We are a creature-effects company. We build performing heads for film, and our own crews hire them out and operate them on set. We need the bare mechanism of a long-muzzled creature's head: a servo-driven jaw, and a snarl that lifts the left and right lip separately. Teeth, shell and foam skin are ours and go over it. The skin pulls on everything it touches.

A head works indoors in short takes, close to actors, on a neck that a performer or a puppet rig carries. Anyone beside it must be able to stop it from the head itself. When it stops, the jaw may drop, but not so far that it tears the skin.

This is a premium product, and reliability on set matters more than its price. A small machine shop makes it. At this number no moulds or dies can be paid for, and one fitter assembles each head with hand tools.

| Need | Target or limit |
|---|---|
| Volume | 5 a year |
| Chin travel, shut to open | at least 50 mm |
| Time for that travel | at most 0.25 s |
| Load at the chin while moving | 11 N |
| Bite at the chin, jaw shut | 60 N held, 180 N for a few seconds |
| Chin drop from shut, power off | at most 70 mm |
| Lift of each lip | at least 15 mm against 8 N |
| Lifted lip follows the skin outward | at least 3 mm, back in line when lowered |
| Width over the front 30 mm | at most 65 mm |
| Length, width, height, jaw shut | 340 x 170 x 175 mm |
| Mass without skin | at most 1.5 kg |
| Neck | two M4 bolts a side, 18 mm apart; faces 62 mm apart |
| Shell | four M3 screws a side |
| Supply and control | 6 V, 20 A; up to four servo pulse channels |
| Stop | on the head; a broken wire also stops it |

The designer's answer:

The bite sets the scale. The chin sits 144 mm in front of the hinge, so 180 N there is 26 N m at the hinge, and 60 N held is about 9 N m. The lips need only 8 N, but in a muzzle 65 mm wide.

**How many servos for the jaw**

A giant hobby servo on 6 V gives 4.1 N m at stall, 1.4 N m rated and 500°/s. One of them would need a reduction of 26/4.1 = 6.3. The jaw would then turn at 79°/s, and the 22° that I want would take 0.28 s, which is too slow. Two need only 3.2, and the stroke takes about 0.14 s. So I use two, one in each cheek.

Two servos on one stiff jaw fight each other, because their potentiometers never agree. I therefore don't give each its own side of the jaw. Each has a 26 mm crank and a flat link to one end of a balance beam, with pins 34.5 mm either side of its middle. The middle drives a yoke down a vertical guide, and two links take the motion on to the jaw. If one servo runs ahead, the beam tilts and the pull stays shared.

The guide is needed because the jaw links lean 13° to 23° and push the yoke backward or forward. I use a bought aluminium rail with three polymer carriages, which needs no grease near the skin.

With the jaw shut, the yoke moves 14.8 mm per radian of crank. Rated torque gives 2.8/0.0148 = 189 N on the yoke, and stall gives 552 N. The links pull with a lever of 59 mm about the hinge, so the chin gets 189 x 59/144 = 77 N held and 226 N at stall, before friction. With the hinge 15 mm further forward it would get 189 x 44/129 = 64 N and 187 N, and skin and teeth, which can take 11 N of it, would leave only 53 N and 176 N. Wide open, the crank stands nearly level and the held force falls to about 45 N. That suits a bite, and is still well over the 11 N that the skin and teeth need.

**What the stall force does to the small parts**

- **Beam bearings.** One bearing in a 5 mm beam would be tipped by links that pull behind it. I give the beam a boss with a second bearing, so that the links pull between the two. The nearer one takes 552 x 5.6/8.7 = 355 N, against a static rating of 440 N.
- **Rod-end screws.** Each jaw link carries 284 N, 3 mm out from its seat: 284 x 3/1.34 mm³ = 640 MPa in an M3 core. Ordinary screws won't do, so these are class 10.9, which yields at 940 MPa. Tightening adds to the bending, so a torque has to be worked out that keeps the preload under the remaining 300 MPa.
- **Jaw shaft.** Each end carries about 176 N, 30 mm outside its bearing. On 6 mm that is 176 x 30.4/21.1 mm³ = 250 MPa, so it is toughened 42CrMo4, which yields above 650 MPa.
- **Servo shafts.** A steel sleeve on a stud prolongs each shaft into a ball bearing in an outboard support. Without it the link's pull would hang on the servo's own bearing.
- **Carriages.** Stalled wide open, the yoke pushes 314 N and the lean turns 134 N of it sideways. Three carriages rated at 50 N each don't share that evenly, and the most heavily loaded one gets about 54 N. That is over the rating, if only for the seconds before the fuses trip, so the guide must go up a size before release, and the pushrods must move outward to clear its wider rail.

**A spine that keeps the bearings in line**

Two 3 mm side plates, 46 mm apart inside, run from muzzle to neck. A folded sheet would be cheaper, but its bends would set where the jaw's two bearings lie. Instead a milled channel, the bulkhead, stands across the spine. Two dowels a side pass through bulkhead, side plate and cheek bracket, and three M4 screws a side clamp them.

The yoke and beam reach out through windows in the plates. Above and below the window the plate thins to about 3 mm. Jaw loads enter behind these places, so they carry just the muzzle and the lip loads, but a hard knock would bend the plate there. The strips must be made wider.

The jaw rails start 57 mm apart over their outsides at the chin and swing out to 114 mm at the hinge, outside the yoke. That takes an S-bend, so they are 5052-H32, laser-cut and rolled, then drilled in a jig.

At the neck, 180 N on the chin becomes 90 N a side, 216 mm in front of the middle of two dowels that stand 39.5 mm apart: 90 x 216/39.5 + 45 = 537 N on the front one. On 3 x 3 mm that is 60 MPa, which the plates carry easily, as 6061-T6 yields at about 240 MPa.

**Lips with their motors at the back**

Servos in the muzzle would take the room of the levers and hang 100 g at the far end of the neck. I stand two standard servos side by side behind the bulkhead. Each turns a wheel with its ball at 8 mm radius, and an 80.5 mm brass tube leads forward to a bellcrank. A short link then lifts an 85 mm lever by the inner of its two holes, 44 mm from the pivot. Rated torque of 0.3 N m gives 38 N in the rod and about 16 N at the lip. The lever moves 8° either way, which is 24 mm at the ball, and when lowered it clears the nose standoff by 3 mm. From the outer hole, at 49 mm, the lip would rise just 15 mm, and up to 1 mm less when swung outward.

Each lever also swings sideways in a clevis, up to 2.5° outward, or 3.7 mm at the tip. An acetal wedge beside it has a 25° ramp: a rising lever is free to follow the skin, and a falling one is brought back in.

**Making five a year**

Flat pieces are laser-cut 6061-T6, with bearing and thread holes drilled or reamed in jigs, since a laser edge is no bearing seat. Brackets, bridge and clevises are milled, with cutter radii in the brackets' inside corners. Sleeves, bushes and spacers are turned. The junction box has ledges, posts and a cable slot, and is printed in PA12 without tooling.

**Power and the stop**

At rated torque the servos draw 2 x 2.6 + 2 x 0.7 = 6.6 A, and 19 A if all stall. Each has a resettable fuse behind a 15 A main fuse. The stop button carries only a transistor's gate current. Pressed, or with a broken wire, it cuts all four. All servos sit on the frame, so no lead crosses a joint. Servos have no brakes, so the unpowered jaw falls until two feet of the yoke land on acetal buffers, 1.9 mm beyond the powered stroke.

**Assembly and service**

Bulkhead, guide, yoke and beam go together first. The side plates are built up on the bench with their lip levers and then go onto the dowels. Lip servos rise from below and are tightened only when their spindles have centred them. Jaw servos, cranks and supports follow, then jaw, box and neck plates. Plugs and main fuse are reached under the box cover. The box itself comes out only after the neck plates, which cover its screws. The lip servos come out only after the jaw shaft, which crosses below their front ends.

**Check**

| Target | Verdict |
|---|---|
| Chin travel 50 mm | met: 56 mm, for which the cranks turn 66°; 61° would leave only about 50 mm |
| 0.25 s | 66° of crank at 500°/s is 0.13 s unloaded; to be timed with skin |
| 11 N at the chin | met: 45 N at the weakest position |
| Bite 60 / 180 N | not shown yet: before friction the bare jaw gives 77 / 226 N, and skin and teeth can take 11 N of it, which leaves 66 / 215 N. Friction may take 6 N of the held bite; it has to be measured, and if it takes more, the cranks must be shorter, for which the chin travel has 6 mm in hand. The stall figure assumes 6 V at the servos, but at 15 A the umbilical's 16 AWG cores lose about 0.4 V per metre: its length and cores have to be settled |
| Drop 70 mm | met: 60 mm |
| Lip 15 mm, 8 N | met: 19 mm straight up with the lip in line, 24 mm along its arc; about 17 mm straight up when it is swung fully outward, which lowers it; about 16 N |
| Outward 3 mm | met: 3.7 mm at full lift; when lowered, the wedge leaves the blade only 0.1 mm of play outward, and the clevis lets the tip at most 0.7 mm inward |
| Front width 65 mm | met: 57 mm |
| 340 x 170 x 175 mm | met: 302 x 153 x 158 mm, with cable lug and button |
| 1.5 kg | estimated 1.37 kg without leads, of which servos 480 g; to be weighed |
| Neck, shell | met: two M4 threads a side, 18 mm apart, on faces 62 mm apart; four M3 threads a side |
| 6 V, 20 A, four channels | met: 2 x 7.5 + 2 x 2.1 = 19 A at worst, all four channels used |
| Stop | met by the circuit while its transistor is sound; one that fails shorted would defeat the button, so a second must be added in series; to be tested on each head |
| Price | not costed |

Three weak spots are still open: the carriages at a wide-open stall, the thin strips above and below the drive window, and the stop's single transistor. The held bite has only 6 N in hand for friction once the skin and teeth are on.

design.py (build123d, millimetres) builds the pieces and their assembly, and ends with product, the parts list, where each made piece names the folder of its shop programs. Its other words: bodies: what moves as one, the first standing still; joins: how the copies of a body hold; joints: a tree, each at 0 in the pose drawn; stops: copies that meet at the end of a range; loops: pins that close a linkage; cables: drawn only; order: each copy with the way it comes from, and how far; show: about six seconds of the product at work; stands: false if it is held, hung or bolted down; mounted: what a wall, door or bench holds; part_of: the larger machine; yearly: how many are made in a year; spec: the ratings, loads, sizes and flows of such a product; drives: what moves each axis; tools: tool points with their payload; tolerances: datums, sizes and fits that matter, by piece. Part 1 of 3:

FILE: design.py
"""Animatronic creature head: a jaw on two giant servos that share their load, and two snarl levers."""

import math
from functools import cache

from build123d import *


# x runs to the back of the head from the cheek brackets' front faces, y to its right, z up from their tops.
DECK = 143.8  # the tops of the cheek brackets above the jaw's lowest point
LEFT, RIGHT = -1, 1
SIDES = (LEFT, RIGHT)
PLATE, THICK = 3, 5
CLEAR = {2.2: 2.4, 3: 3.4, 4: 4.5}
PITCH = {2: 0.4, 3: 0.5, 4: 0.7}
SINK = {2.2: 4.4, 3: 6.8, 4: 9}  # countersinks for ISO 7050 and ISO 10642
PILOT = 1.7  # for 2.2 mm tapping screws in plastic
LEAD_IN = 0.3
RUN = 0.05  # running clearance, off the shaft
PRESS = 0.01  # press fit of ball bearings, off the hole; each also has a flange or a shoulder
BUSH_PRESS = 0.03  # sintered bushes are sold so much over size
SLIP = 0.01  # slip fit, off the shaft
PLAY = 0.1  # end play between turned or milled faces
FLOAT = 0.3  # end play where rolled plate is in the stack
CLOSE = 4.2  # holes for M4 screws that locate
WASHER_T = 0.8
END_THREAD = 8  # depth of the threads in shafts and standoffs
SLEEVE_BORE = 4.2
DOWEL = 3  # ISO 2338
DOWEL_PRESS, DOWEL_SLIP = DOWEL - 0.02, DOWEL + 0.02

# Side plates
INNER = 23
OUTER = INNER + PLATE
SIDE_OUTLINE = [
    (-33, -8.5, 0.5), (-33, -49.5, 2.5), (-80, -48.5, 10), (-95, -52.5, 3.5), (-96, -63, 4.5), (-105.5, -63, 4.5),
    (-110.5, -56, 1), (-119, -61.5, 0.6), (-115, -63, 0.6), (-115, -68, 5), (-90, -91, 25), (-62, -94.5, 60),
    (-39, -94.5, 6), (-12, -116.5, 2),
    (48, -118.5, 12), (98, -54, 12), (103, -24, 3), (128, -24, 3),  # behind the jaw servo
    (128, -5, 2), (46, 12.2, 320)]
MUZZLE_WINDOW = [(-91, -55, 2), (-91, -87, 3), (-36, -88, 2), (-36, -56.5, 1.5)]
YOKE_WINDOW = [
    (-27, -11, 3), (-27, -103, 5), (-12, -103, 3), (-9.5, -100, 2),
    (23, -100, 4), (23, -85, 3), (8, -85, 2),  # behind the cheek bracket
    (8, -9.5, 2), (-4, -9.5, 1.5), (-6, -7.3, 1.5), (-16.5, -7.3, 1.5), (-19.5, -10.5, 1.5)]
SERVO_WINDOW = [(35, -9, 2), (35, -30, 2), (79, -30, 2), (79, -9, 2)]
LIGHTENING_WINDOW = [(36, -46, 4), (36, -102, 4), (74, -64, 4), (74, -46, 4)]
BEVEL = [(-55, -49), (-82, -50.8), (-95, -53.6)]  # where the muzzle's upper bevel runs out on the outer face
FOOT_X = 17
FOOT_Z = {RIGHT: (-6, -37, -68), LEFT: (-15, -46, -77)}  # staggered, so that a driver passes the other side
FOOT_HOLES = sorted(FOOT_Z[LEFT] + FOOT_Z[RIGHT])
FRAME_DOWELS = (-26, -57)  # reamed through bulkhead, side plate and cheek bracket together, so that the jaw's bearings are in line
SPARE_HOLE = (71, -5)
BUFFER, BUFFER_D, BUFFER_H = (-2.5, -105), 9.5, 5

# Bulkhead and guide
CHEEK_H = 83.5
BULKHEAD_X, BULKHEAD_BACK = 4.5, 24
ROD_SLOT_Y, ROD_SLOT_W, ROD_SLOT_Z = 15, 9, (-5.5, -62)
RAIL_W, RAIL_H, RAIL_L, RAIL_BASE, RAIL_TOP = 17, 5.5, 112, 0.9, -1  # drylin N size 17
RAIL_SCREWS, RAIL_WASHER = (-10, -70), 0.5
GUIDE_H, CARRIAGE_THREAD = 6, 3
CARRIAGE_L, CARRIAGE_PITCH = 20, 14
CARRIAGES = (14.5, -7, -27.5)  # from the beam's axis; the lower two share the pull of the leaning jaw links

# Cheek brackets, servo supports and jaw servos
CHEEK_T, CHEEK_FOOT, CHEEK_FILLET = 6.5, 26.5, 4
CHEEK_NECK, CHEEK_Y, CHEEK_CORNER = 70.8, 76.5, 11
SHELL_HOLES, SHELL_TOP_Y = (-13, -47, -71), 51
SERVO_Y, SERVO_Z = 52.5, -24.5
GIANT_W, GIANT_L, GIANT_H, GIANT_END, GIANT_CROWN = 32, 65, 69, 15.5, 4.5  # GWS S777 6BB
GIANT_FACE, GIANT_FLANGE, GIANT_SPLINE = 0.5, 4, 8
GIANT_SEAMS, GIANT_LEAD, GIANT_COVER = (26, 48), 42, 5
GIANT_HOLES_Y, GIANT_HOLES_Z = (SERVO_Y - 11.2, SERVO_Y + 11.2), (-4.5, -79.5)
SUPPORT_X, SUPPORT_LEG, SUPPORT_W, SUPPORT_WEB, SUPPORT_FOOT, SUPPORT_H, SUPPORT_IN = -20, 4.5, 13, 7, 5.5, 9, 36
JOURNAL, SUPPORT_BORE = 6, 8.8
SUPPORT_FILLET = 1.6
SMALL_BEARING, BEAM_BEARING = (JOURNAL, 10, 3), (JOURNAL, 13, 5)  # MR106, MF106 and F686
CRANK_THRUST, LIP_THRUST, PIVOT_THRUST = (JOURNAL, 14, 5), (JOURNAL, 12, 4.5), (4, 9, 4)

# Jaw drive
CRANK_X, CRANK_R, CRANK_ANGLE, CRANK_HUB, HORN_CIRCLE = -11.5, 26, 56, 20, 6.9
HORN_T = 4.5
LINK_W, BUSH_FLANGE = 9.5, 0.5
LINK_X = CRANK_X - BUSH_FLANGE - PLATE
BEAM_X = LINK_X - BUSH_FLANGE - THICK
BEAM_Z, BEAM_ARM, BEAM_HUB = -48, 34.5, 20
BEARING_FLANGE = 1.1  # of the shielded F686, which is 5 wide
BEAM_BOSS, BEAM_L = 17, 11.5  # the boss carries a second bearing, so that the flat links pull between the two
BEAM_HOLE, BEAM_HOLE_D = (15, -4), 2.5
BEAM_STACK, BEAM_WASHER = BEAM_L + 2 * BEARING_FLANGE, (8, 2)
CRANK_PIN = (SERVO_Y - CRANK_R * math.cos(math.radians(CRANK_ANGLE)), SERVO_Z + CRANK_R * math.sin(math.radians(CRANK_ANGLE)))
LINK_L = math.dist(CRANK_PIN, (BEAM_ARM, BEAM_Z))
SPACER_D, SPACER_L, COLLAR_D, SLEEVE_END = 17, 3.4, 8, -22.5
NUT_X = SUPPORT_X - CRANK_THRUST[2] - PLAY
NUT_D, NUT_H, NUT_NECK, SPANNER_R, SPANNER_D, SPANNER_DEEP = 9.5, 2.2, 2, 3.4, 1, 1.4
YOKE_X = BULKHEAD_X - GUIDE_H - THICK
YOKE_TRAVEL = 23.8  # down to the buffers
YOKE_FOOT = BUFFER[1] + BUFFER_D / 2 + YOKE_TRAVEL - BEAM_Z
YOKE_HALF = [(3.5, 25.5, 3), (19, 14.5, 10), (53.5, 5, 1), (53.5, -8.5, 1),
             (35, -13, 4), (32, YOKE_FOOT, 1), (27, YOKE_FOOT, 1), (24, -13, 3.5), (5, -24.5, 4), (5, -38.5, 3)]  # foot and tail
YOKE_HOLE, YOKE_HOLE_D = (16, 6), 12
CARRIAGE_HOLES = [z + k * CARRIAGE_PITCH / 2 for z in CARRIAGES for k in (1, -1)]  # the beam's screw goes into the one on its axis
YOKE_SCREWS = [z for z in CARRIAGE_HOLES if abs(z) > BEAM_HUB / 2]
SUNK_YOKE_SCREW = CARRIAGE_HOLES[1]
END_D, END_T, END_L, END_BALL, END_W, END_BORE = 14.5, 4.5, 18.5, 9.5, 6, 7  # polymer rod end, 3 mm bore, M3 female
BOSS_D, BOSS_H = 8, 3  # under each rod end's ball
YOKE_BALL, YOKE_BOSS = (47.5, -1.5), (47.5, -3)
BOSS_TILT = 19  # near the middle of the jaw links' lean, which runs from 13 to 23 degrees

# Jaw
JAW_PIVOT, JAW_PIN, JAW_SCREW = (32, -110), (-22, -85.5), (6, -119)
HORN_HOLE, HORN_HOLE_D = (-1, -98.5), 14
CHIN_HALF, ROOT_HALF = 25.5, 54
BEND_X, BEND_L = -80, 78
BEND_ANGLE = 2 * math.degrees(math.atan((ROOT_HALF - CHIN_HALF) / BEND_L))
BEND_R = BEND_L / 2 / math.sin(math.radians(BEND_ANGLE))
RAIL_OUTLINE = [(-117.5, -114.5, 4), (-116.5, -128.5, 5), (-66, -136.5, 60), (-35, -147, 45),
                (43, -112.5, 6), (35, -100, 6), (-6, -109.5, 12), (-38, -132, 30), (-65, -119.5, 35)]
CHIN_HOLES, CHIN_SPARE, CHIN_D = ((-112, -121), (-87, -125.5)), (-99.5, -123.3), 6.5
JAW_SPACER_D, JAW_BEARING_FLANGE = 12, 0.6
SHAFT_HALF = ROOT_HALF - WASHER_T

# Lips
POST_X, BELLCRANK_Z, LEVER_Z = -32.5, -54, -91
PIVOT_D, PIVOT_BUSH = 4, 6
BELLCRANK_Y, BELLCRANK_END = 15, 3.5
BELLCRANK_ARMS = ((28.5, 112), (31, 164))  # length and angle: to the pushrod, to the short link
LEVER_L, LEVER_ANGLE, LEVER_H, LEVER_Y, LEVER_HUB, LEVER_BOSS = 85, 36, 7, 12, 9, 2.5
LEVER_HOLES, SWING_PIN, PIN_PRESS = (44, 49), 3, 0.03  # the short link uses the first hole
SWING = (-0.5, 2.5)  # inward and outward
HEEL_SLANT = sum(SWING) / 2
CLEVIS_H, CLEVIS_GAP, CLEVIS_BASE, CLEVIS_MOUTH, SHIM_T = 14, LEVER_H + PLAY, 10, 0.6, 0.15
CLEVIS_FLOOR = round(LEVER_HUB / 2 * (1 + math.sin(math.radians(SWING[1] - HEEL_SLANT))), 2)  # the heel of the lever stops on it
BALL_D, BALL_RISE, LIP_RISE, CUP_D, CUP_L = 4.8, 4.2, 3.2, 7.2, 9  # M2 ball link
ROD_D, ROD_WALL, ROD_SHORT, STUD_L, STUD_COLLAR = 3.2, 0.5, 15, 20, 3
NOSE, NOSE_D, NOSE_THREAD = (-97.5, -69), 9, 9
NOSE_HALF = LEVER_Y - LEVER_HUB / 2 + PLATE + PLAY  # the guides' faces lie against the levers' blades
GUIDE_L, GUIDE_TIP, GUIDE_LAND, GUIDE_ANGLE = 18, 3.5, 5.2, 60
GUIDE_FLAT, GUIDE_RAMP = 13, 25  # where the inner face begins to fall away, and its angle
GUIDE_FALL = (GUIDE_L + GUIDE_TIP - GUIDE_FLAT) * math.tan(math.radians(GUIDE_RAMP))
LIP_X, LIP_Y, LIP_TOP = 66.5, 12, -21.5
LIP_W, LIP_L, LIP_H, LIP_END, LIP_FLANGE, LIP_SPLINE = 20, 40, 36, 10, (-8.5, -11), 5.9  # standard servo, 25 teeth
LIP_HOLES_X, LIP_HOLES_Y = (-34, 14), (-5, 5)
WHEEL_D, WHEEL_R, WHEEL_TOP, WHEEL_PILOT = 21, 8, -9, 1.5
WHEEL_HUB, WHEEL_BORE, WHEEL_SPLINE, TOOTH = 7.6, 3.2, 3, 0.3
WHEEL_H = WHEEL_TOP - LIP_TOP - 2
BRIDGE_TOP, BRIDGE_T, BRIDGE_BAR, BRIDGE_LEG = -1, 7, 14, (11, -26)
BRIDGE_FRONT = BULKHEAD_BACK + 0.5
BRIDGE_SCREWS = ((42.5, -4.5, 4), (53, -4.5, 3))
LIP_BUSH, LIP_RECESS = 8, 3
SPINDLE_HEAD = (13, 2)
SPINDLE_TOP = BRIDGE_TOP - LIP_RECESS + LIP_THRUST[2] + PLAY + SPINDLE_HEAD[1]
BAR_W, BAR_H, BAR_SCREW = 7, 13, 9.5
BAR_THREADS = (4.5, 6)  # deep, for the servos and at the ends
BAR_TOP = LIP_TOP + LIP_FLANGE[1]

# Back of the head
SWITCH_X, SWITCH_TOP, SWITCH_PLATE, SWITCH_HOLE, SWITCH_TRAVEL = 104, -3.5, (94, 115), 12.2, 2
SWITCH_THREAD = 7
NECK_OUTLINE = [(79.5, -1.5, 1), (79.5, -24, 1), (139, -24, 3), (139, -15.5, 2), (126, -13.5, 10), (99, -1.5, 6)]
NECK_SCREWS, NECK_HOLES, NECK_CHAMFER = ((84, -6), (97.5, -6)), ((115, -19), (133, -19)), 6
NECK_DOWELS, NECK_DOWEL_DEEP = ((84, -19), (123.5, -19.5)), 3.3  # they take the head's moment
LAMP, LAMP_D, LAMP_BODY = (122, -7.3), 3, (6.6, 7)
PROBE = (33, -45)

# Junction box
BOX_FRONT, BOX_BACK, BOX_WALL = 100, 151, 2
BOX_RIM = SWITCH_TOP - THICK - PLAY
BOX_TOP = BOX_RIM + BOX_WALL
BOX_BOTTOM, BOX_CHAMFER, BOX_LEDGE = -41, 6, 1.2
BOX_EAR, BOX_NOTCH = (5, 15), 17  # thickness and height of the ears; length of the leads' notches under them
BOX_SCREWS = ((103.5, -19), (109.5, -13))
COVER_SCREW, COVER_HOLE, POST_D, POST_L = (144.5, 19), 2.9, 5.6, 8
CAP, CAP_HOLE = (143.6, -5), 9
CABLE_D, GROMMET, GROMMET_HOLE = 7, (13.5, -14.5), 10  # two 16 AWG cores and six of 26 AWG
CLIP, CLIP_FOOT, CLIP_BORE = (178, -10, -17), 8, 6.6
LUG_BACK, LUG_Y, LUG_H = 184, (-18, -5), 11
BOARD_L, BOARD_W, BOARD_T, BOARD_X, BOARD_Z = 48, 38, 1.6, 124.5, -35.5
BOARD_HOLES, BOARD_HOLE_D = ((-21, 0), (21, 8)), 2.4
POWER_PINS = {"VH": 1.7, "XT30": 1.8}  # their holes in the board
PLUGS = {  # pitch; the body beyond the end pins and to either side of them; height of the socket, and with its plug
    "VH": (3.96, 2, (-4.85, 3.75), 9.4, 16.5), "XH": (2.5, 2.45, (-3.4, 2.35), 7, 9.8), "PH": (2, 1.95, (-2.8, 1.7), 6, 8), "XT30": (5, 2.6, (-2.6, 2.6), 10, 15.5)}
SOCKETS = {  # series, first pin on the board, the way the pins run, and the net of each
    "supply": ("XT30", (8, 5.5), -90, ("GND", "VIN")),
    "switch": ("PH", (14.3, -15.2), 0, ("GND", "STOP")),  # poled against the lamp's: its plug fits here too, and must not switch the servos on
    "left jaw": ("VH", (-7, -12.7), 0, ("GND", "V_LJ", "PULSE_LJ")),
    "right jaw": ("VH", (-7, 13.8), 0, ("GND", "V_RJ", "PULSE_RJ")),
    "left lip": ("XH", (-5.5, -3.3), 0, ("GND", "V_LL", "PULSE_LL")),
    "right lip": ("XH", (-5.5, 4.5), 0, ("GND", "V_RL", "PULSE_RL")),
    "lamp": ("PH", (6.5, -15.2), 0, ("V_LAMP", "GND")),
    "probe": ("PH", (14.2, 8.3), 0, ("PROBE", "GND")),
    "signals": ("PH", (6.2, 15.2), 0, ("PULSE_RJ", "PULSE_RL", "PULSE_LL", "PULSE_LJ", "PROBE", "GND"))}


# Outlines

def outline(corners):
    """A face through corners (x, y, radius)."""
    with BuildSketch() as sketch:
        with BuildLine():
            FilletPolyline(*[c[:2] for c in corners], radius=[c[2] for c in corners], close=True)
        make_face()
    return sketch.sketch


def belt(circles):
    """A face wrapped anticlockwise round circles (x, y, radius); a negative radius is a hollow."""
    runs = []
    for (*a, ra), (*b, rb) in zip(circles, circles[1:] + circles[:1]):
        way = math.atan2(b[1] - a[1], b[0] - a[0]) - math.asin((rb - ra) / math.dist(a, b)) - math.pi / 2
        out = Vector(math.cos(way), math.sin(way))
        runs.append((Vector(*a) + out * ra, Vector(*b) + out * rb))
    with BuildSketch() as sketch:
        with BuildLine():
            for (start, end), (following, _) in zip(runs, runs[1:] + runs[:1]):
                Line(start, end)
                TangentArc(end, following, tangent=end - start)
        make_face()
    return sketch.sketch


def section(points):
    """Half a section (radius, z) of a round piece."""
    with BuildSketch(Plane.XZ) as sketch:
        Polygon(*points, align=None)
    return sketch.sketch


def spline_teeth(d, teeth):
    with BuildSketch() as sketch:
        Polygon(*[polar(d / 2 - TOOTH * (k % 2), 180 * k / teeth) for k in range(2 * teeth)], align=None)
    return sketch.sketch


def polar(radius, angle):
    return radius * math.cos(math.radians(angle)), radius * math.sin(math.radians(angle))


def on_face(point, normal):
    return Location(Plane(origin=point, z_dir=normal))


def tapped(d, depth):
    """A blind thread, with the tap drill three pitches deeper."""
    Hole(d / 2, depth)
    Hole((d - PITCH[d]) / 2, depth + 3 * PITCH[d])


def reamed(d, depth=None):
    CounterSinkHole(d / 2, d / 2 + LEAD_IN, depth, 90)


UP = (Align.CENTER, Align.CENTER, Align.MIN)
DOWN = (Align.CENTER, Align.CENTER, Align.MAX)


# Frame

def side_holes():
    """Holes of a side plate: place, kind, size."""
    return [
        (NOSE, "clear", 4), (BUFFER, "tap", 4), (JAW_PIVOT, "ream", SMALL_BEARING[1] - PRESS), (LAMP, "drill", LAMP_D),
        *[((POST_X, z), "ream", PIVOT_BUSH) for z in (BELLCRANK_Z, LEVER_Z)],
        *[((FOOT_X, z), "clear", 4) for z in FOOT_HOLES],
        *[((FOOT_X, z), "ream", DOWEL_SLIP) for z in FRAME_DOWELS], *[(place, "ream", DOWEL_PRESS) for place in NECK_DOWELS],
        (NECK_HOLES[0], "clear", 4),  # room for the tip of the neck's bolt
        *[((x, z), "clear", d) for x, z, d in BRIDGE_SCREWS],
        *[((LIP_X + x, BAR_TOP - BAR_SCREW), "clear", 3) for x in LIP_HOLES_X],
        (SPARE_HOLE, "tap", 3), (NECK_SCREWS[0], "tap", 3), (NECK_SCREWS[1], "clear", 3),
        *[(place, "sink", 3) for place in BOX_SCREWS]]


def drilled(holes, top):
    """Through holes (place, kind, size) from the face at height top."""
    for place, kind, d in holes:
        with Locations((*place, top)):
            if kind == "sink":
                CounterSinkHole(CLEAR[d] / 2, SINK[d] / 2, counter_sink_angle=90)
            elif kind == "ream":
                reamed(d)
            else:
                Hole((CLEAR[d] if kind == "clear" else d) / 2)


@cache
def side_blank():
    with BuildSketch() as sketch:
        add(outline(SIDE_OUTLINE))
        for window in (MUZZLE_WINDOW, YOKE_WINDOW, SERVO_WINDOW, LIGHTENING_WINDOW):
            add(outline(window), mode=Mode.SUBTRACT)
    return sketch.sketch


@cache
def make_left_side_plate():
    with BuildPart() as plate:
        extrude(side_blank(), PLATE, dir=(0, 0, 1))
        for a, b in zip(BEVEL, BEVEL[1:]):
            run = Vector(*b) - Vector(*a)
            with BuildSketch(Plane(origin=(*a, PLATE), x_dir=(0, 0, -1), z_dir=run)):
                Polygon((0, 0), (0, -PLATE), (PLATE, -PLATE), align=None)
            extrude(amount=run.length + 1, mode=Mode.SUBTRACT)
        drilled(side_holes(), PLATE)
    return plate.part


def mirrored(part, about):
    with BuildPart() as twin:
        add(part)
        mirror(about=about, mode=Mode.REPLACE)
    return twin.part


def make_right_side_plate():
    return mirrored(make_left_side_plate(), Plane.XY)


def make_bulkhead():
    """A channel across the spine: the guide lies on its front, the pushrods pass through its slots."""
    with BuildPart() as bulkhead:
        with Locations((BULKHEAD_X, 0, 0)):
            Box(BULKHEAD_BACK - BULKHEAD_X, 2 * INNER, CHEEK_H, align=(Align.MIN, Align.CENTER, Align.MAX))
        with Locations((BULKHEAD_X + PLATE, 0, 0)):
            Box(BULKHEAD_BACK, 2 * (INNER - PLATE), CHEEK_H, align=(Align.MIN, Align.CENTER, Align.MAX), mode=Mode.SUBTRACT)
        with BuildSketch(Plane.YZ.offset(BULKHEAD_X)):
            with Locations(*[(s * ROD_SLOT_Y, sum(ROD_SLOT_Z) / 2) for s in SIDES]):
                SlotOverall(ROD_SLOT_Z[0] - ROD_SLOT_Z[1], ROD_SLOT_W, rotation=90)
            with Locations(*[(0, z) for z in RAIL_SCREWS]):
                Circle(3 / 2)
        extrude(amount=PLATE, mode=Mode.SUBTRACT)
        with Locations(*[on_face((FOOT_X, 0, z), (0, 1, 0)) for z in FOOT_HOLES]):
            Hole(CLEAR[4] / 2)
        with Locations(*[on_face((FOOT_X, s * INNER, z), (0, s, 0)) for s in SIDES for z in FRAME_DOWELS]):
            reamed(DOWEL_PRESS, PLATE)
    return bulkhead.part


def giant_outline(gap=0.0):
    """The case of a jaw servo seen along its shaft."""
    half, top = GIANT_W / 2 + gap, GIANT_END + gap
    return outline([(-half, top - GIANT_CROWN, 3), (-half, GIANT_END - GIANT_L - 5 * gap, 3), (half, GIANT_END - GIANT_L - 5 * gap, 3),
                    (half, top - GIANT_CROWN, 3), (0, top + 2, 30)])


def shell_holes():
    """Tapped holes in a cheek bracket's rim, for the skull shell: mouth, outward direction, depth (None: into the window)."""
    x = CHEEK_T / 2
    return [((x, SHELL_TOP_Y, 0), (0, 0, 1), 5),
            *[((x, CHEEK_NECK if k == 0 else CHEEK_Y, z), (0, 1, 0), None) for k, z in enumerate(SHELL_HOLES)]]


@cache
def make_right_cheek_bracket():
    with BuildPart() as bracket:
        extrude(Plane.YZ * outline([(OUTER, 0, 0), (OUTER, -CHEEK_H, 0), (CHEEK_Y, -CHEEK_H, 0.5), (CHEEK_Y, -41, 25),
                                    (CHEEK_NECK, -25, 25), (CHEEK_NECK, 0, CHEEK_CORNER)]), CHEEK_FOOT, dir=(1, 0, 0))
        extrude(outline([(CHEEK_T, OUTER + CHEEK_T, CHEEK_FILLET), (40, OUTER + CHEEK_T, 0), (40, 90, 0), (CHEEK_T, 90, 0)]),
                CHEEK_H, dir=(0, 0, -1), mode=Mode.SUBTRACT)
        extrude(Plane.YZ * Pos(SERVO_Y, SERVO_Z) * giant_outline(0.2), CHEEK_FOOT, dir=(1, 0, 0), mode=Mode.SUBTRACT)
        for z, d in zip(GIANT_HOLES_Z, (CLEAR[4], 4)):
            with Locations(*[on_face((0, y, z), (-1, 0, 0)) for y in GIANT_HOLES_Y]):
                Hole(d / 2)
        with Locations(*[on_face((FOOT_X, OUTER, z), (0, -1, 0)) for z in FOOT_HOLES]):
            Hole(4 / 2)
        with Locations(*[on_face((FOOT_X, OUTER, z), (0, -1, 0)) for z in FRAME_DOWELS]):
            reamed(DOWEL_SLIP)
        for mouth, way, depth in shell_holes():
            with Locations(on_face(mouth, way)):
                tapped(3, depth) if depth else Hole(3 / 2, mouth[1] - SERVO_Y)
    return bracket.part


def make_left_cheek_bracket():
    return mirrored(make_right_cheek_bracket(), Plane.XZ)


@cache
def make_right_servo_support():
    """Reaches over the crank and carries the outer end of the servo's shaft."""
    side = SERVO_Y + SUPPORT_W / 2
    with BuildPart() as support:
        extrude(Plane.YZ * outline([(SUPPORT_IN, 0, 0), (SUPPORT_IN, -SUPPORT_H, 0), (CHEEK_NECK - 2.2, -SUPPORT_H, 0.5),
                                    (CHEEK_NECK - 2.2, 0, SUPPORT_H - 1)]), SUPPORT_FOOT, dir=(-1, 0, 0))
        with Locations((0, side, 0)):
            Box(-SUPPORT_X, SUPPORT_WEB, SUPPORT_H, align=Align.MAX)
        with BuildSketch(Plane.YZ.offset(SUPPORT_X)):
            with Locations((SERVO_Y, SERVO_Z)):
                Rectangle(SUPPORT_W, -SERVO_Z, align=(Align.CENTER, Align.MIN))
                Circle(SUPPORT_W / 2)
        extrude(amount=SUPPORT_LEG)
        corners = support.edges().filter_by(Axis.Z).filter_by(lambda e: abs(e.center().Y - side + SUPPORT_WEB) < 0.01)
        fillet(corners, SUPPORT_FILLET)
        with Locations(on_face((SUPPORT_X, SERVO_Y, SERVO_Z), (-1, 0, 0))):
            CounterSinkHole((SMALL_BEARING[1] - PRESS) / 2, SMALL_BEARING[1] / 2 + LEAD_IN, SMALL_BEARING[2] + LEAD_IN, 90)
            Hole(SUPPORT_BORE / 2)
        with Locations(*[on_face((0, y, GIANT_HOLES_Z[0]), (1, 0, 0)) for y in GIANT_HOLES_Y]):
            Hole(4 / 2)
    return support.part


def make_left_servo_support():
    return mirrored(make_right_servo_support(), Plane.XZ)


def make_lip_bridge():
    """Spans the spine over the lip servos and carries the upper ends of their shafts."""
    front, back, wall = LIP_X - BRIDGE_BAR / 2, LIP_X + BRIDGE_BAR / 2, INNER - PLATE
    with BuildPart() as bridge:
        extrude(Pos(0, 0, BRIDGE_TOP) * outline([
            (BRIDGE_FRONT, -INNER, 0), (back, -INNER, 0), (back, INNER, 0), (BRIDGE_FRONT, INNER, 0),
            (BRIDGE_FRONT, wall, 0), (front, wall, 3.5), (front, -wall, 3.5), (BRIDGE_FRONT, -wall, 0)]),
            BRIDGE_TOP - BRIDGE_LEG[1], dir=(0, 0, -1))
        with Locations((BULKHEAD_BACK + BRIDGE_LEG[0], 0, BRIDGE_TOP - BRIDGE_T)):
            Box(back, 2 * OUTER, -BRIDGE_LEG[1], align=(Align.MIN, Align.CENTER, Align.MAX), mode=Mode.SUBTRACT)
        with Locations(*[(LIP_X, s * LIP_Y, BRIDGE_TOP) for s in SIDES]):
            CounterBoreHole(LIP_BUSH / 2, LIP_THRUST[1] / 2 + PLAY, LIP_RECESS)
        with Locations(*[(LIP_X, s * LIP_Y, BRIDGE_TOP - LIP_RECESS) for s in SIDES]):
            CounterSinkHole(LIP_BUSH / 2, LIP_BUSH / 2 + LEAD_IN, BRIDGE_T, 90)
        for x, z, d in BRIDGE_SCREWS:
            with Locations(on_face((x, 0, z), (0, 1, 0))):
                Hole(d / 2)
    return bridge.part


def make_servo_bar():
    # The lip servos' flanges lie on two of these
    with BuildPart() as bar:
        Box(BAR_W, 2 * INNER, BAR_H, align=DOWN)
        with Locations(*[(0, s * LIP_Y + y) for s in SIDES for y in LIP_HOLES_Y]):
            tapped(3, BAR_THREADS[0])
        with Locations(*[on_face((0, s * INNER, -BAR_SCREW), (0, s, 0)) for s in SIDES]):
            tapped(3, BAR_THREADS[1])
    return bar.part


def switch_blank():
    with BuildSketch() as sketch:
        with Locations((sum(SWITCH_PLATE) / 2, 0)):
            Rectangle(SWITCH_PLATE[1] - SWITCH_PLATE[0], 2 * INNER)
        with Locations((SWITCH_X, 0)):
            Circle(SWITCH_HOLE / 2, mode=Mode.SUBTRACT)
    return sketch.sketch


def make_switch_plate():
    x, z = NECK_SCREWS[1]
    with BuildPart() as plate:
        extrude(switch_blank(), -THICK)
        with Locations(*[on_face((x, s * INNER, z - SWITCH_TOP), (0, s, 0)) for s in SIDES]):
            tapped(3, SWITCH_THREAD)
    return plate.part


def neck_holes():
    return [*[(place, "sink", 3) for place in NECK_SCREWS], *[(place, "tap", 4) for place in NECK_HOLES]]


@cache
def make_left_neck_plate():
    with BuildPart() as plate:
        extrude(outline(NECK_OUTLINE), THICK, dir=(0, 0, 1))
        drilled(neck_holes(), THICK)
        with Locations(*[(*place, THICK) for place in NECK_HOLES]):
            CounterSinkHole(4 / 2, NECK_CHAMFER / 2, counter_sink_angle=90)
        with Locations(*[on_face((*place, 0), (0, 0, -1)) for place in NECK_DOWELS]):
            reamed(DOWEL_SLIP, NECK_DOWEL_DEEP)
    return plate.part


def make_right_neck_plate():
    return mirrored(make_left_neck_plate(), Plane.XY)


def ring(outer, bore, length):
    with BuildPart() as part:
        Cylinder(outer / 2, length, align=UP)
        Hole(bore / 2)
    return part.part


def make_buffer():
    return ring(BUFFER_D, CLEAR[4], BUFFER_H)


# Jaw drive

def horn_pattern():
    return [polar(HORN_CIRCLE, 45 + 90 * k) for k in range(4)]


def crank_holes():
    return [((0, 0), "ream", JOURNAL), ((CRANK_R, 0), "tap", 4), *[(place, "sink", 2.2) for place in horn_pattern()]]


def crank_blank():
    with BuildSketch() as sketch:
        Circle(CRANK_HUB / 2)
        SlotCenterPoint((CRANK_R / 2, 0), (CRANK_R, 0), LINK_W)
        fillet(sketch.vertices().filter_by_position(Axis.X, 1, CRANK_HUB / 2), 8)
    return sketch.sketch


def make_jaw_crank():
    with BuildPart() as crank:
        extrude(crank_blank(), THICK)
        drilled(crank_holes(), THICK)
    return crank.part


def stepped(steps, bore):
    """Half a section of a sleeve from its steps (diameter, length), with a lead-in at both ends."""
    points, z = [], 0
    for d, length in steps:
        points += [(d / 2, z), (d / 2, z + length)]
        z += length
    first, last = (min(LEAD_IN, steps[k][1] / 2) for k in (0, -1))
    return [(bore / 2, 0), (points[0][0] - first, 0), (points[0][0], first), *points[1:-1],
            (points[-1][0], z - last), (points[-1][0] - last, z), (bore / 2, z)]


def sleeve(steps, bore):
    with BuildPart() as part:
        revolve(section(stepped(steps, bore)), Axis.Z)
    return part.part


def make_crank_sleeve():
    # Locked on the stud, it clamps the crank on the spline and runs in the support's bearing
    return sleeve([(JOURNAL - SLIP, THICK - 0.5), (COLLAR_D, SPACER_L), (JOURNAL - SLIP, CRANK_X - SPACER_L - SLEEVE_END)], 4)


def make_crank_spacer():
    return ring(SPACER_D, COLLAR_D + 0.2, SPACER_L)


def make_crank_nut():
    """Sets the end play of the thrust bearing, whose outer race sits on its neck."""
    with BuildPart() as nut:
        revolve(section(stepped([(JOURNAL - RUN, NUT_NECK), (NUT_D, NUT_H)], 4)), Axis.Z)
        with Locations(*[(s * SPANNER_R, 0, NUT_NECK + NUT_H) for s in SIDES]):
            Hole(SPANNER_D / 2, SPANNER_DEEP)
    return nut.part


def link_holes():
    return [((x, 0), "ream", JOURNAL) for x in (0, LINK_L)]


def link_blank():
    with BuildSketch() as sketch:
        SlotCenterPoint((LINK_L / 2, 0), (LINK_L, 0), LINK_W)
    return sketch.sketch


def make_flat_link():
    with BuildPart() as link:
        extrude(link_blank(), PLATE)
        drilled(link_holes(), PLATE)
    return link.part


def make_link_bush():
    # The flat links turn on these
    return sleeve([(8.5, BUSH_FLANGE), (JOURNAL - RUN, PLATE + FLOAT)], SLEEVE_BORE)


def beam_holes():
    return [*[((s * BEAM_ARM, 0), "clear", 4) for s in SIDES], *[((s * BEAM_HOLE[0], BEAM_HOLE[1]), "drill", BEAM_HOLE_D) for s in SIDES]]


def beam_blank():
    return belt([(BEAM_ARM, 0, LINK_W / 2), (0, 0, BEAM_HUB / 2), (-BEAM_ARM, 0, LINK_W / 2), (0, 0, BEAM_HUB / 2)])


def make_balance_beam():
    """A flanged bearing is pressed into each end of its bore."""
    with BuildPart() as beam:
        extrude(beam_blank(), THICK, dir=(0, 0, 1))
        Cylinder(BEAM_BOSS / 2, BEAM_L - THICK, align=DOWN)
        drilled(beam_holes(), THICK)
        with Locations((0, 0, THICK), on_face((0, 0, THICK - BEAM_L), (0, 0, -1))):
            reamed(BEAM_BEARING[1] - PRESS)
    return beam.part


def make_beam_sleeve():
    # Pressed into the yoke up to its collar, it carries both of the beam's bearings, and its screw is free of bending
    collar = YOKE_X - (BEAM_X - BEARING_FLANGE + BEAM_STACK)
    return sleeve([(JOURNAL + BUSH_PRESS, THICK - FLOAT), (COLLAR_D, collar), (JOURNAL - SLIP, BEAM_STACK + PLAY)], 3.2)


def yoke_holes():
    return [((0, 0), "ream", JOURNAL), *[((0, z), "clear", 3) for z in YOKE_SCREWS], ((0, SUNK_YOKE_SCREW), "sink", 3)]


def yoke_blank():
    return outline(YOKE_HALF + [(-y, z, r) for y, z, r in YOKE_HALF[::-1]])


def yoke_seat(s):
    """The slanted face of a boss, on which a rod end's ball is clamped."""
    return Pos(s * YOKE_BALL[0], YOKE_BALL[1], THICK + BOSS_H + END_W / 2) * Rot(-BOSS_TILT, 0, 0) * Pos(0, 0, -END_W / 2)


def make_yoke():
    """Rides on three carriages; its two feet land on the buffers."""
    with BuildPart() as yoke:
        extrude(yoke_blank(), THICK, dir=(0, 0, 1))
        with Locations(*[(s * YOKE_HOLE[0], YOKE_HOLE[1]) for s in SIDES]):
            Hole(YOKE_HOLE_D / 2)
        drilled(yoke_holes(), THICK)
        with Locations(*[(s * YOKE_BOSS[0], YOKE_BOSS[1], THICK) for s in SIDES]):
            Cylinder(BOSS_D / 2, THICK, align=UP)
        with Locations(*[yoke_seat(s) for s in SIDES]):
            Box(1.5 * BOSS_D, 1.5 * BOSS_D, THICK, align=UP, mode=Mode.SUBTRACT)
            Hole(3 / 2)
    return yoke.part


# Jaw

def rail_holes():
    """At the chin, and at the root."""
    return [*[(place, "sink", 3) for place in CHIN_HOLES], (CHIN_SPARE, "clear", 3)], [(place, "drill", CLOSE) for place in (JAW_PIVOT, JAW_SCREW)]


@cache
def make_left_jaw_rail():
    """A strip rolled to an S: narrow at the chin, wide at the hinge."""
    chin, root = CHIN_HALF + PLATE / 2, ROOT_HALF + PLATE / 2
    with BuildPart() as rail:
        with BuildSketch(Plane.XZ.offset(90)):
            with BuildLine():
                start = Line((-120, chin), (BEND_X, chin))
                out = JernArc(start @ 1, start % 1, BEND_R, BEND_ANGLE)
                back = JernArc(out @ 1, out % 1, BEND_R, -BEND_ANGLE)
                Line(back @ 1, (45, root))
                offset(amount=PLATE / 2, side=Side.BOTH)
            make_face()
        extrude(amount=60)
        extrude(outline(RAIL_OUTLINE), 70, dir=(0, 0, 1), mode=Mode.INTERSECT)
        for holes, inside in zip(rail_holes(), (CHIN_HALF, ROOT_HALF)):
            drilled(holes, inside + PLATE)
    return rail.part


def make_right_jaw_rail():
    return mirrored(make_left_jaw_rail(), Plane.XY)


def horn_holes():
    return [(JAW_PIVOT, "sink", 4), (JAW_SCREW, "drill", CLOSE), (JAW_PIN, "tap", 3)]


def horn_blank():
    with BuildSketch() as sketch:
        add(belt([(*JAW_PIN, 4.5), (JAW_SCREW[0] - 1, JAW_SCREW[1] - 1, 5), (*JAW_PIVOT, 9), (3, -97, 9.5)]))
        with Locations(HORN_HOLE):
            Circle(HORN_HOLE_D / 2, mode=Mode.SUBTRACT)
    return sketch.sketch


@cache
def make_left_jaw_horn():
    with BuildPart() as horn:
        extrude(horn_blank(), PLATE, dir=(0, 0, 1))
        with Locations(JAW_PIN):
            Cylinder(BOSS_D / 2, BOSS_H, align=DOWN)
        drilled(horn_holes(), PLATE)
    return horn.part


def make_right_jaw_horn():
    return mirrored(make_left_jaw_horn(), Plane.XY)


def standoff(d, length, thread, depth):
    with BuildPart() as part:
        Cylinder(d / 2, length, align=UP)
        chamfer(part.edges().filter_by(GeomType.CIRCLE), LEAD_IN)
        with Locations(on_face((0, 0, 0), (0, 0, -1)), (0, 0, length)):
            tapped(thread, depth)
    return part.part


def make_jaw_shaft():
    return standoff(JOURNAL - SLIP, 2 * SHAFT_HALF, 4, END_THREAD)


def make_chin_standoff():
    return standoff(CHIN_D, 2 * CHIN_HALF, 3, END_THREAD)


def make_jaw_spacer():
    """Its nose bears on the bearing's inner ring only."""
    return sleeve([(JAW_SPACER_D, SHAFT_HALF - OUTER - JAW_BEARING_FLANGE - FLOAT - 0.6), (7.8, 0.6)], JOURNAL + 0.1)


# Lips

def make_nose_standoff():
    return standoff(NOSE_D, 2 * NOSE_HALF, 4, NOSE_THREAD)


def guide_blank():
    return belt([(0, 0, NOSE_D / 2), (GUIDE_L, 0, GUIDE_TIP)])


def make_lever_guide():
    """A wedge: its ramp lets the rising lever follow the skin outward, and brings it in again as it falls."""
    width, tip = INNER - NOSE_HALF, GUIDE_L + GUIDE_TIP
    with BuildPart() as guide:
        extrude(guide_blank(), width, dir=(0, 0, 1))
        with BuildSketch(Plane.XZ):
            Polygon((NOSE_D / 2, width), (tip, GUIDE_LAND), (tip, width), align=None)
            Polygon((GUIDE_FLAT, 0), (tip, 0), (tip, GUIDE_FALL), align=None)
        extrude(amount=NOSE_D, both=True, mode=Mode.SUBTRACT)
        Hole(CLEAR[4] / 2)
    return guide.part


def bellcrank_holes():
    return [((0, 0), "tap", 3), *[(polar(*arm), "tap", 2) for arm in BELLCRANK_ARMS]]


def bellcrank_blank():
    top, front = (polar(*arm) for arm in BELLCRANK_ARMS)
    return belt([(0, 0, BELLCRANK_END), (*top, BELLCRANK_END), (-19.6, 18.4, -5), (*front, BELLCRANK_END)])


def make_bellcrank():
    with BuildPart() as crank:
        extrude(bellcrank_blank(), PLATE, dir=(0, 0, 1))
        drilled(bellcrank_holes(), PLATE)
    return crank.part


def make_bellcrank_spacer():
    return ring(12.5, PIVOT_BUSH + 0.2, INNER - BELLCRANK_Y - PLATE - 2 * PLAY)


def make_snarl_lever():
    """x runs to the tip, y outward, z along the swing pin."""
    inside, heel = -LEVER_HUB / 2, LEVER_HUB / 2 * math.tan(math.radians(HEEL_SLANT))
    with BuildPart() as lever:
        with BuildSketch(Plane.XZ.offset(-inside)):
            Rectangle(LEVER_L, LEVER_H, align=(Align.MIN, Align.CENTER))
        extrude(amount=-PLATE)
        with BuildSketch(Plane.XZ.offset(-inside)):
            with Locations((LEVER_L, 0)):
                Circle(LEVER_H / 2)
        extrude(amount=-PLATE - LEVER_BOSS)
        with BuildSketch():
            Polygon((inside, inside), (-inside, inside), (-inside, -inside - heel), (inside, -inside + heel), align=None)
        extrude(amount=LEVER_H / 2, both=True)
        with Locations((0, 0, LEVER_H / 2)):
            CounterSinkHole((SWING_PIN + RUN) / 2, (SWING_PIN + RUN) / 2 + LEAD_IN, counter_sink_angle=90)
        with Locations(*[on_face((x, 0, 0), (0, 1, 0)) for x in (LEVER_L, *LEVER_HOLES)]):
            Hole(2 / 2)
    return lever.part


def make_clevis():
    with BuildPart() as clevis:
        with BuildSketch():
            Circle(LEVER_HUB / 2)
            Rectangle(LEVER_HUB, CLEVIS_BASE, align=(Align.CENTER, Align.MIN))
        extrude(amount=CLEVIS_H / 2, both=True)
        with BuildSketch(Plane.YZ):
            with Locations((CLEVIS_FLOOR, 0)):
                Rectangle(2 * CLEVIS_BASE, CLEVIS_GAP, align=(Align.MAX, Align.CENTER))
            mouth = CLEVIS_GAP / 2 + CLEVIS_MOUTH
            Polygon((-LEVER_HUB / 2, mouth), (-LEVER_HUB / 2, -mouth), (mouth - LEVER_HUB / 2, 0), align=None)
        extrude(amount=LEVER_HUB, both=True, mode=Mode.SUBTRACT)
        with Locations((0, 0, CLEVIS_H / 2)):
            CounterSinkHole((SWING_PIN - PIN_PRESS) / 2, SWING_PIN / 2 + LEAD_IN, counter_sink_angle=90)
        with Locations(on_face((0, CLEVIS_BASE, 0), (0, 1, 0))):
            Hole(3 / 2, CLEVIS_BASE - CLEVIS_FLOOR + 1)
    return clevis.part


def make_pushrod():
    return ring(ROD_D, ROD_D - 2 * ROD_WALL, math.floor(2 * ((wheel_ball(RIGHT) - bellcrank_ball(RIGHT, 0)).length - 2 * ROD_SHORT)) / 2)


def wheel_profile():
    """Half a section of the blank, from the hub's end."""
    hub, rim, under = WHEEL_HUB / 2, WHEEL_D / 2, WHEEL_H - PLATE
    return [(WHEEL_BORE / 2, 0), (hub - LEAD_IN, 0), (hub, LEAD_IN), (hub, under), (rim, under), (rim, WHEEL_H - 0.5), (rim - 0.5, WHEEL_H), (WHEEL_BORE / 2, WHEEL_H)]


def make_servo_wheel():
    """Its hub is broached for the standard 25-tooth servo spline; its top takes the spindle's end."""
    with BuildPart() as wheel:
        revolve(section(wheel_profile()), Axis.Z)
        extrude(spline_teeth(LIP_SPLINE, 25), WHEEL_SPLINE, mode=Mode.SUBTRACT)
        with Locations(on_face((0, 0, 0), (0, 0, -1))):
            CounterSinkHole(WHEEL_BORE / 2, LIP_SPLINE / 2 + LEAD_IN, WHEEL_SPLINE, 90)
        with Locations((0, 0, WHEEL_H)):
            reamed(JOURNAL, WHEEL_PILOT)
        with Locations((WHEEL_R, 0)):
            Hole(2 / 2)
    return wheel.part


def make_lip_spindle():
    """Prolongs the servo's shaft through the bridge; its head lies on the thrust bearing."""
    head, high = SPINDLE_HEAD
    length = SPINDLE_TOP - WHEEL_TOP + WHEEL_PILOT
    with BuildPart() as spindle:
        revolve(section(stepped([(JOURNAL - RUN, length - high), (head, high)], CLEAR[3])), Axis.Z)
        with Locations((0, 0, length)):
            CounterSinkHole(CLEAR[3] / 2, SINK[3] / 2, counter_sink_angle=90)
    return spindle.part


# Junction box

def mirrored_half(points):
    """A face across the head from its right half (y, z)."""
    with BuildSketch(Plane.YZ) as sketch:
        Polygon(*points[::-1], *[(-y, z) for y, z in points], align=None)
    return sketch.sketch


def make_junction_box():
    """A tray, open at the top and in front. The board lies on its ledges, the switch plate on its ears; the umbilical lifts out of a slot behind."""
    inside, edge, floor, knee = INNER - BOX_WALL, BOARD_W / 2 + 0.5, BOX_BOTTOM + BOX_WALL, BOX_BOTTOM + BOX_CHAMFER
    ledge, shoulder = BOARD_W / 2 - BOX_LEDGE, BOARD_Z + inside - edge
    with BuildPart() as box:
        extrude(Pos(BOX_FRONT, 0, 0) * mirrored_half([(INNER, BOX_RIM), (INNER, knee), (INNER - BOX_CHAMFER, BOX_BOTTOM)]), BOX_BACK - BOX_FRONT, dir=(1, 0, 0))
        fillet(box.edges().group_by(Axis.X)[-1].filter_by(lambda e: e.center().Z < BOX_RIM - 1), 1.5)
        with Locations((BOX_BACK - BOX_WALL, LUG_Y[0], CLIP[2])):
            Box(LUG_BACK - BOX_BACK + BOX_WALL, LUG_Y[1] - LUG_Y[0], LUG_H, align=(Align.MIN, Align.MIN, Align.MAX))
        extrude(Pos(BOX_FRONT, 0, 0) * mirrored_half([(inside, BOX_RIM), (inside, shoulder), (edge, BOARD_Z), (ledge, BOARD_Z), (INNER - BOX_CHAMFER - 1, floor)]),
                BOX_BACK - BOX_WALL - BOX_FRONT, dir=(1, 0, 0), mode=Mode.SUBTRACT)
        with Locations(*[(BOX_FRONT, s * (INNER - BOX_EAR[0] / 2), BOX_RIM) for s in SIDES]):
            Box(SWITCH_PLATE[1] - BOX_FRONT, *BOX_EAR, align=(Align.MIN, Align.CENTER, Align.MAX))
        with Locations((BOX_FRONT, 0, shoulder)):
            Box(BOX_NOTCH, 2 * INNER, BOX_RIM - BOX_EAR[1] - shoulder, align=(Align.MIN, Align.CENTER, Align.MIN), mode=Mode.SUBTRACT)
        with Locations(*[on_face((x, s * INNER, z), (0, s, 0)) for x, z in BOX_SCREWS for s in SIDES]):
            Hole(4 / 2, BOX_EAR[0])
        with Locations(*[(BOARD_X + x, y, BOARD_Z) for x, y in BOARD_HOLES]):
            Cylinder(POST_D / 2, BOARD_Z - floor, align=DOWN)
            Hole(PILOT / 2, BOARD_Z - BOX_BOTTOM)
        with Locations(*[(COVER_SCREW[0], s * COVER_SCREW[1], BOX_RIM) for s in SIDES]):
            Cylinder(POST_D / 2, POST_L, align=DOWN)
            Hole(PILOT / 2, POST_L)
        with BuildSketch(Plane.YZ.offset(BOX_BACK)):
            with Locations(GROMMET):
                Circle(GROMMET_HOLE / 2)
                Rectangle(GROMMET_HOLE, BOX_RIM - GROMMET[1], align=(Align.CENTER, Align.MIN))
        extrude(amount=-BOX_WALL, mode=Mode.SUBTRACT)
        with Locations((CLIP[0] - CLIP_FOOT, *CLIP[1:])):
            Hole(PILOT / 2, LUG_H)
    return box.part


def make_box_cover():
    """Lifts off over all plugs and the fuse; its tongue shuts the grommet's slot."""
    with BuildPart() as cover:
        with Locations((BOX_BACK, 0, BOX_RIM)):
            Box(BOX_BACK - SWITCH_PLATE[1] - FLOAT, 2 * (INNER - FLOAT), BOX_WALL, align=(Align.MAX, Align.CENTER, Align.MIN))
        fillet(cover.edges().group_by(Axis.X)[-1].filter_by(Axis.Z), 1.5)
        with Locations((BOX_BACK, GROMMET[0], BOX_RIM)):
            Box(BOX_WALL, GROMMET_HOLE - 2 * FLOAT, BOX_RIM - GROMMET[1] - GROMMET_HOLE / 2, align=(Align.MAX, Align.CENTER, Align.MAX))
        with Locations(CAP):
            Hole(CAP_HOLE / 2)
        with Locations(*[(COVER_SCREW[0], s * COVER_SCREW[1]) for s in SIDES]):
            Hole(COVER_HOLE / 2)
    return cover.part


def socket_pins(name):
    """Where on the board each of a socket's nets has its pin."""
    series, (x, y), angle, nets = SOCKETS[name]
    dx, dy = polar(PLUGS[series][0], angle)
    return {net: (x + k * dx, y + k * dy) for k, net in enumerate(nets)}


def make_junction_board():
    # Fuses, the stop's transistor, surge diode, storage capacitor and the sockets of all leads
    with BuildPart() as board:
        with BuildSketch():
            Rectangle(BOARD_L, BOARD_W)
            with Locations(*BOARD_HOLES):
                Circle(BOARD_HOLE_D / 2, mode=Mode.SUBTRACT)
            for name, (series, *_) in SOCKETS.items():
                if series in POWER_PINS:
                    with Locations(*socket_pins(name).values()):
                        Circle(POWER_PINS[series] / 2, mode=Mode.SUBTRACT)
        extrude(amount=BOARD_T)
    return board.part


# Bought parts

def cross_recess(d):
    for angle in (0, 90):
        Rectangle(d, d / 4, rotation=angle)

@cache
def screw(kind, d, length):
    """ISO 7380 button, ISO 10642 countersunk or ISO 7045 pan head; the last has a cross recess."""
    r = d / 2
    head = {"button": [(0.95 * d, 0), (0.95 * d, 0.1 * d), (0.8 * d, 0.32 * d), (0.4 * d, 0.55 * d), (0, 0.55 * d)],
            "pan": [(0.93 * d, 0), (0.93 * d, 0.36 * d), (0.53 * d, 0.8 * d), (0, 0.8 * d)],
            "sunk": [(r, -0.62 * d), (1.12 * d, 0), (0, 0)]}[kind]
    with BuildPart() as part:
        revolve(section([(0, -length), (r, -length), *([] if kind == "sunk" else [(r, 0)]), *head]), Axis.Z)
        with BuildSketch(Plane.XY.offset(head[-1][1])):
            if kind == "pan":
                cross_recess(d)
            else:
                RegularPolygon(0.32 * d, 6, major_radius=False)
        extrude(amount=-0.35 * d, mode=Mode.SUBTRACT)
    return part.part


@cache
def stud(d, length):
    with BuildPart() as part:
        Cylinder(d / 2, length, align=DOWN)
    return part.part


def make_horn_screw():
    """ISO 7050 ST2.2: a countersunk tapping screw."""
    r, head, length = 2.2 / 2, SINK[2.2] / 2, THICK + HORN_T
    with BuildPart() as part:
        revolve(section([(0, -length), (r, 1.6 - length), (r, r - head), (head, 0), (0, 0)]), Axis.Z)
        with BuildSketch():
            cross_recess(2 * r)
        extrude(amount=-0.8, mode=Mode.SUBTRACT)
    return part.part


def make_pushrod_stud():
    """A threaded coupler; its collar lies against the tube's end."""
    seat = CUP_L / 2 - ROD_SHORT
    with BuildPart() as part:
        revolve(section([(0, -STUD_L), (1, -STUD_L), (1, seat), (ROD_D / 2, seat), (ROD_D / 2, seat + STUD_COLLAR / 2), (1, seat + STUD_COLLAR), (1, 0), (0, 0)]), Axis.Z)
    return part.part


@cache
def pin(length):
    with BuildPart() as part:
        Cylinder(DOWEL / 2, length, align=UP)
        chamfer(part.edges().filter_by(GeomType.CIRCLE), LEAD_IN)
    return part.part


def make_beam_washer():
    with BuildPart() as part:
        Cylinder(BEAM_WASHER[0] / 2, BEAM_WASHER[1], align=UP)
        drilled([((0, 0), "sink", 3)], BEAM_WASHER[1])
    return part.part


def make_insert():
    with BuildPart() as part:
        Cylinder(4 / 2, 4, align=DOWN)
        Hole(3 / 2)
    return part.part


def hex_nut(collar=0):
    """M4; the collar holds a nylon insert."""
    with BuildPart() as part:
        with BuildSketch():
            RegularPolygon(3.5, 6, major_radius=False)
        extrude(amount=3.2)
        Cylinder(3.3, 3.2 + collar, align=UP)
        Hole(4 / 2)
    return part.part


def make_crank_stud():
    with BuildPart() as part:
        add(stud(4, 30))
        with BuildSketch():
            RegularPolygon(1, 6, major_radius=False)
        extrude(amount=-2.5, mode=Mode.SUBTRACT)
    return part.part


def shoulder_screw(shoulder):
    r = (PIVOT_D - 0.03) / 2
    with BuildPart() as part:
        revolve(section([(0, -shoulder - 3.5), (1.5, -shoulder - 3.5), (1.5, -shoulder), (r, -shoulder), (r, 0),
                         (3.5, 0), (3.5, 0.8), (3, 1.7), (1.8, 2.2), (0, 2.2)]), Axis.Z)
        with BuildSketch(Plane.XY.offset(2.2)):
            RegularPolygon(1, 6, major_radius=False)
        extrude(amount=-1.5, mode=Mode.SUBTRACT)
    return part.part


def bearing_rings(size, flange=(0, 0)):
    """Inner and outer ring; the flange (diameter, thickness) lies at z = 0."""
    bore, outside, width = size
    between = bore + (outside - bore) * 0.35
    with BuildPart() as outer:
        Cylinder(outside / 2, width, align=UP)
        if flange[0]:
            Cylinder(flange[0] / 2, flange[1], align=UP)
        Hole(between / 2 + PLAY / 2)
    return ring(between, bore, width), outer.part


def thrust_parts(size):
    """One race and the caged balls of a thrust bearing; each is a third of its height."""
    bore, outside, high = size
    with BuildPart() as cage:
        with Locations((0, 0, high / 6)):
            Cylinder(outside / 2 - 0.2, high / 6)
        add(ring((bore + outside) / 2 + high / 4, (bore + outside) / 2 - high / 4, high / 3))  # the row of balls
        Hole(bore / 2 + 0.05)
    return ring(outside, bore + 0.05, high / 3), cage.part


def make_jaw_servo_case():
    """z runs back along the shaft from the bracket's front face, y up."""
    cover = GIANT_FACE + GIANT_H
    back = cover + GIANT_COVER
    with BuildPart() as case:
        extrude(Pos(0, 0, GIANT_FACE) * giant_outline(), GIANT_H + GIANT_COVER, dir=(0, 0, 1))
        fillet(case.edges().group_by(Axis.Z)[-1], 1.5)
        for seam in (*GIANT_SEAMS, cover):
            extrude(Pos(0, 0, seam) * (giant_outline(1) - giant_outline(-0.1)), 0.5, dir=(0, 0, 1), mode=Mode.SUBTRACT)
        with Locations(*[(s * GIANT_W / 2, y, cover + 2) for s in SIDES for y in (-12, -30)]):
            Box(2, 5.5, 1.5, mode=Mode.SUBTRACT)  # the cover's catches
        with Locations(*[(s * GIANT_W / 2, GIANT_END - GIANT_L, GIANT_SEAMS[1] - 2) for s in SIDES]):
            Box(4, 14, 3, mode=Mode.SUBTRACT)
        with Locations(*[(s * (GIANT_W / 2 - 2.5), -19, back) for s in SIDES]):
            Box(2, 40, GIANT_COVER, align=UP)  # ribs on the cover
        with BuildSketch(Plane.XY.offset(CHEEK_T)):
            with Locations((0, sum(GIANT_HOLES_Z) / 2 - SERVO_Z)):
                RectangleRounded(GIANT_W - 2, CHEEK_H - 1, 3)
            with Locations(*[(y - SERVO_Y, z - SERVO_Z) for y in GIANT_HOLES_Y for z in GIANT_HOLES_Z]):
                Circle(CLEAR[4] / 2, mode=Mode.SUBTRACT)
        extrude(amount=GIANT_FLANGE)
        with Locations((0, 0, GIANT_FACE)):
            Cylinder(13, 2, align=DOWN)
        with Locations((0, -34, GIANT_FACE)):
            Box(20, 13, 0.6, mode=Mode.SUBTRACT)
        with Locations((0, GIANT_END - 1, GIANT_LEAD)):
            Box(12, 4, 4, align=(Align.CENTER, Align.MIN, Align.CENTER))
        with Locations(on_face((0, GIANT_END + 1, GIANT_LEAD), (0, 0.7, 0.7))):
            Box(3, 8, 10, align=UP, rotation=(0, 0, 90))
        with Locations(*[(x, y, back) for x in (-12, 12) for y in (7, -45.5)]):
            Hole(2.3, 2)
        with Locations(on_face((0, 0, GIANT_FACE - 2), (0, 0, -1))):
            Hole(GIANT_SPLINE / 2 + 1.05, 8)
    return case.part


def servo_output(d, teeth, length, thread):
    """The spline stands on z = 0, its journal lies below."""
    with BuildPart() as output:
        extrude(spline_teeth(d, teeth), length)
        Cylinder(d / 2 + 1, 8.5, align=DOWN)
        with Locations((0, 0, length)):
            Hole(thread / 2, 10)
    return output.part


def make_jaw_servo_horn():
    with BuildPart() as horn:
        Cylinder(CRANK_HUB / 2, HORN_T, align=UP)
        extrude(spline_teeth(GIANT_SPLINE, 15), HORN_T, mode=Mode.SUBTRACT)
        with Locations(*horn_pattern()):
            Hole(PILOT / 2)
    return horn.part


def make_lip_servo_case():
    """The shaft stands at the origin, on the top of the case."""
    middle = LIP_END - LIP_L / 2
    with BuildPart() as case:
        with BuildSketch():
            with Locations((middle, 0)):
                RectangleRounded(LIP_L, LIP_W, 1.5)
        extrude(amount=-LIP_H)
        with BuildSketch(Plane.XZ):
            Polygon((LIP_END - LIP_L, 0), (LIP_END - LIP_L, -4), (-18, 0), align=None)
        extrude(amount=LIP_W, both=True, mode=Mode.SUBTRACT)
        with BuildSketch(Plane.XY.offset(LIP_FLANGE[1])):
            with Locations((middle, 0)):
                RectangleRounded(LIP_L + 14, LIP_W - 1, 1.5)
            with Locations(*[(x, y) for x in LIP_HOLES_X for y in LIP_HOLES_Y]):
                Circle(CLEAR[3] / 2, mode=Mode.SUBTRACT)
        extrude(amount=LIP_FLANGE[0] - LIP_FLANGE[1])
        Cylinder(6.5, 1, align=UP)
        with Locations((-12.5, 0, 0)):
            Box(9, 14, 0.6, mode=Mode.SUBTRACT)
        with Locations((LIP_END, 0, 4 - LIP_H)):
            Box(3, 7, 4, align=(Align.MIN, Align.CENTER, Align.CENTER))
        with Locations((0, 0, 1)):
            Hole(LIP_SPLINE / 2 + 1.05, 8)
    return case.part


def make_guide_rail():
    """z runs forward from the bulkhead, y up."""
    half = RAIL_W / 2
    with BuildPart() as rail:
        with BuildSketch(Plane.XZ):
            Polygon((0, 0), (half, 0), (half, RAIL_H), (5, RAIL_H), (5, RAIL_H - 0.9), (half - 1.3, RAIL_H - 0.9),
                    (half - 1.3, RAIL_BASE), (0, RAIL_BASE), align=None)
            mirror(about=Plane.YZ)
        extrude(amount=RAIL_L)
        with Locations(*[(0, z - RAIL_TOP) for z in RAIL_SCREWS]):
            Hole(CLEAR[3] / 2)
    return rail.part


def make_guide_carriage():
    with BuildPart() as carriage:
        with BuildSketch(Plane.XZ):
            low, high, half = RAIL_BASE + 0.05, RAIL_H - 0.95, RAIL_W / 2 - 1.35
            channel = GUIDE_H - CARRIAGE_THREAD
            Polygon((0, channel), (3.2, channel), (3.2, low), (half, low), (half, high), (4.8, high), (4.8, GUIDE_H), (0, GUIDE_H), align=None)
            mirror(about=Plane.YZ)
        extrude(amount=CARRIAGE_L / 2, both=True)
        with Locations((0, CARRIAGE_PITCH / 2), (0, -CARRIAGE_PITCH / 2)):
            Hole(3 / 2)
    return carriage.part


def make_rod_end():
    """The shank lies along x."""
    with BuildPart() as end:
        Cylinder(END_D / 2, END_T)
        fillet(end.edges().filter_by(GeomType.CIRCLE), 1)
        with BuildSketch(Plane.YZ.offset(END_BALL / 2 + 0.5)):
            RectangleRounded(8.5, END_T - 0.4, 1.5)
        with BuildSketch(Plane.YZ.offset(9.5)):
            Circle(3.3)
        loft()
        with Locations(on_face((END_L, 0, 0), (1, 0, 0))):
            Cylinder(3.3, END_L - 9.5, align=DOWN)
        with BuildSketch(Plane.YZ.offset(END_L)):
            RegularPolygon(3.5, 6, major_radius=False)
        extrude(amount=-3.5)
        with Locations(on_face((END_L, 0, 0), (1, 0, 0))):
            Hole(3 / 2, END_BORE)
        Sphere(END_BALL / 2 + 0.03, mode=Mode.SUBTRACT)
    return end.part


def make_rod_end_ball():
    with BuildPart() as ball:
        Sphere(END_BALL / 2)
        Box(END_D, END_D, END_W, mode=Mode.INTERSECT)
        Hole(3.1 / 2)
    return ball.part
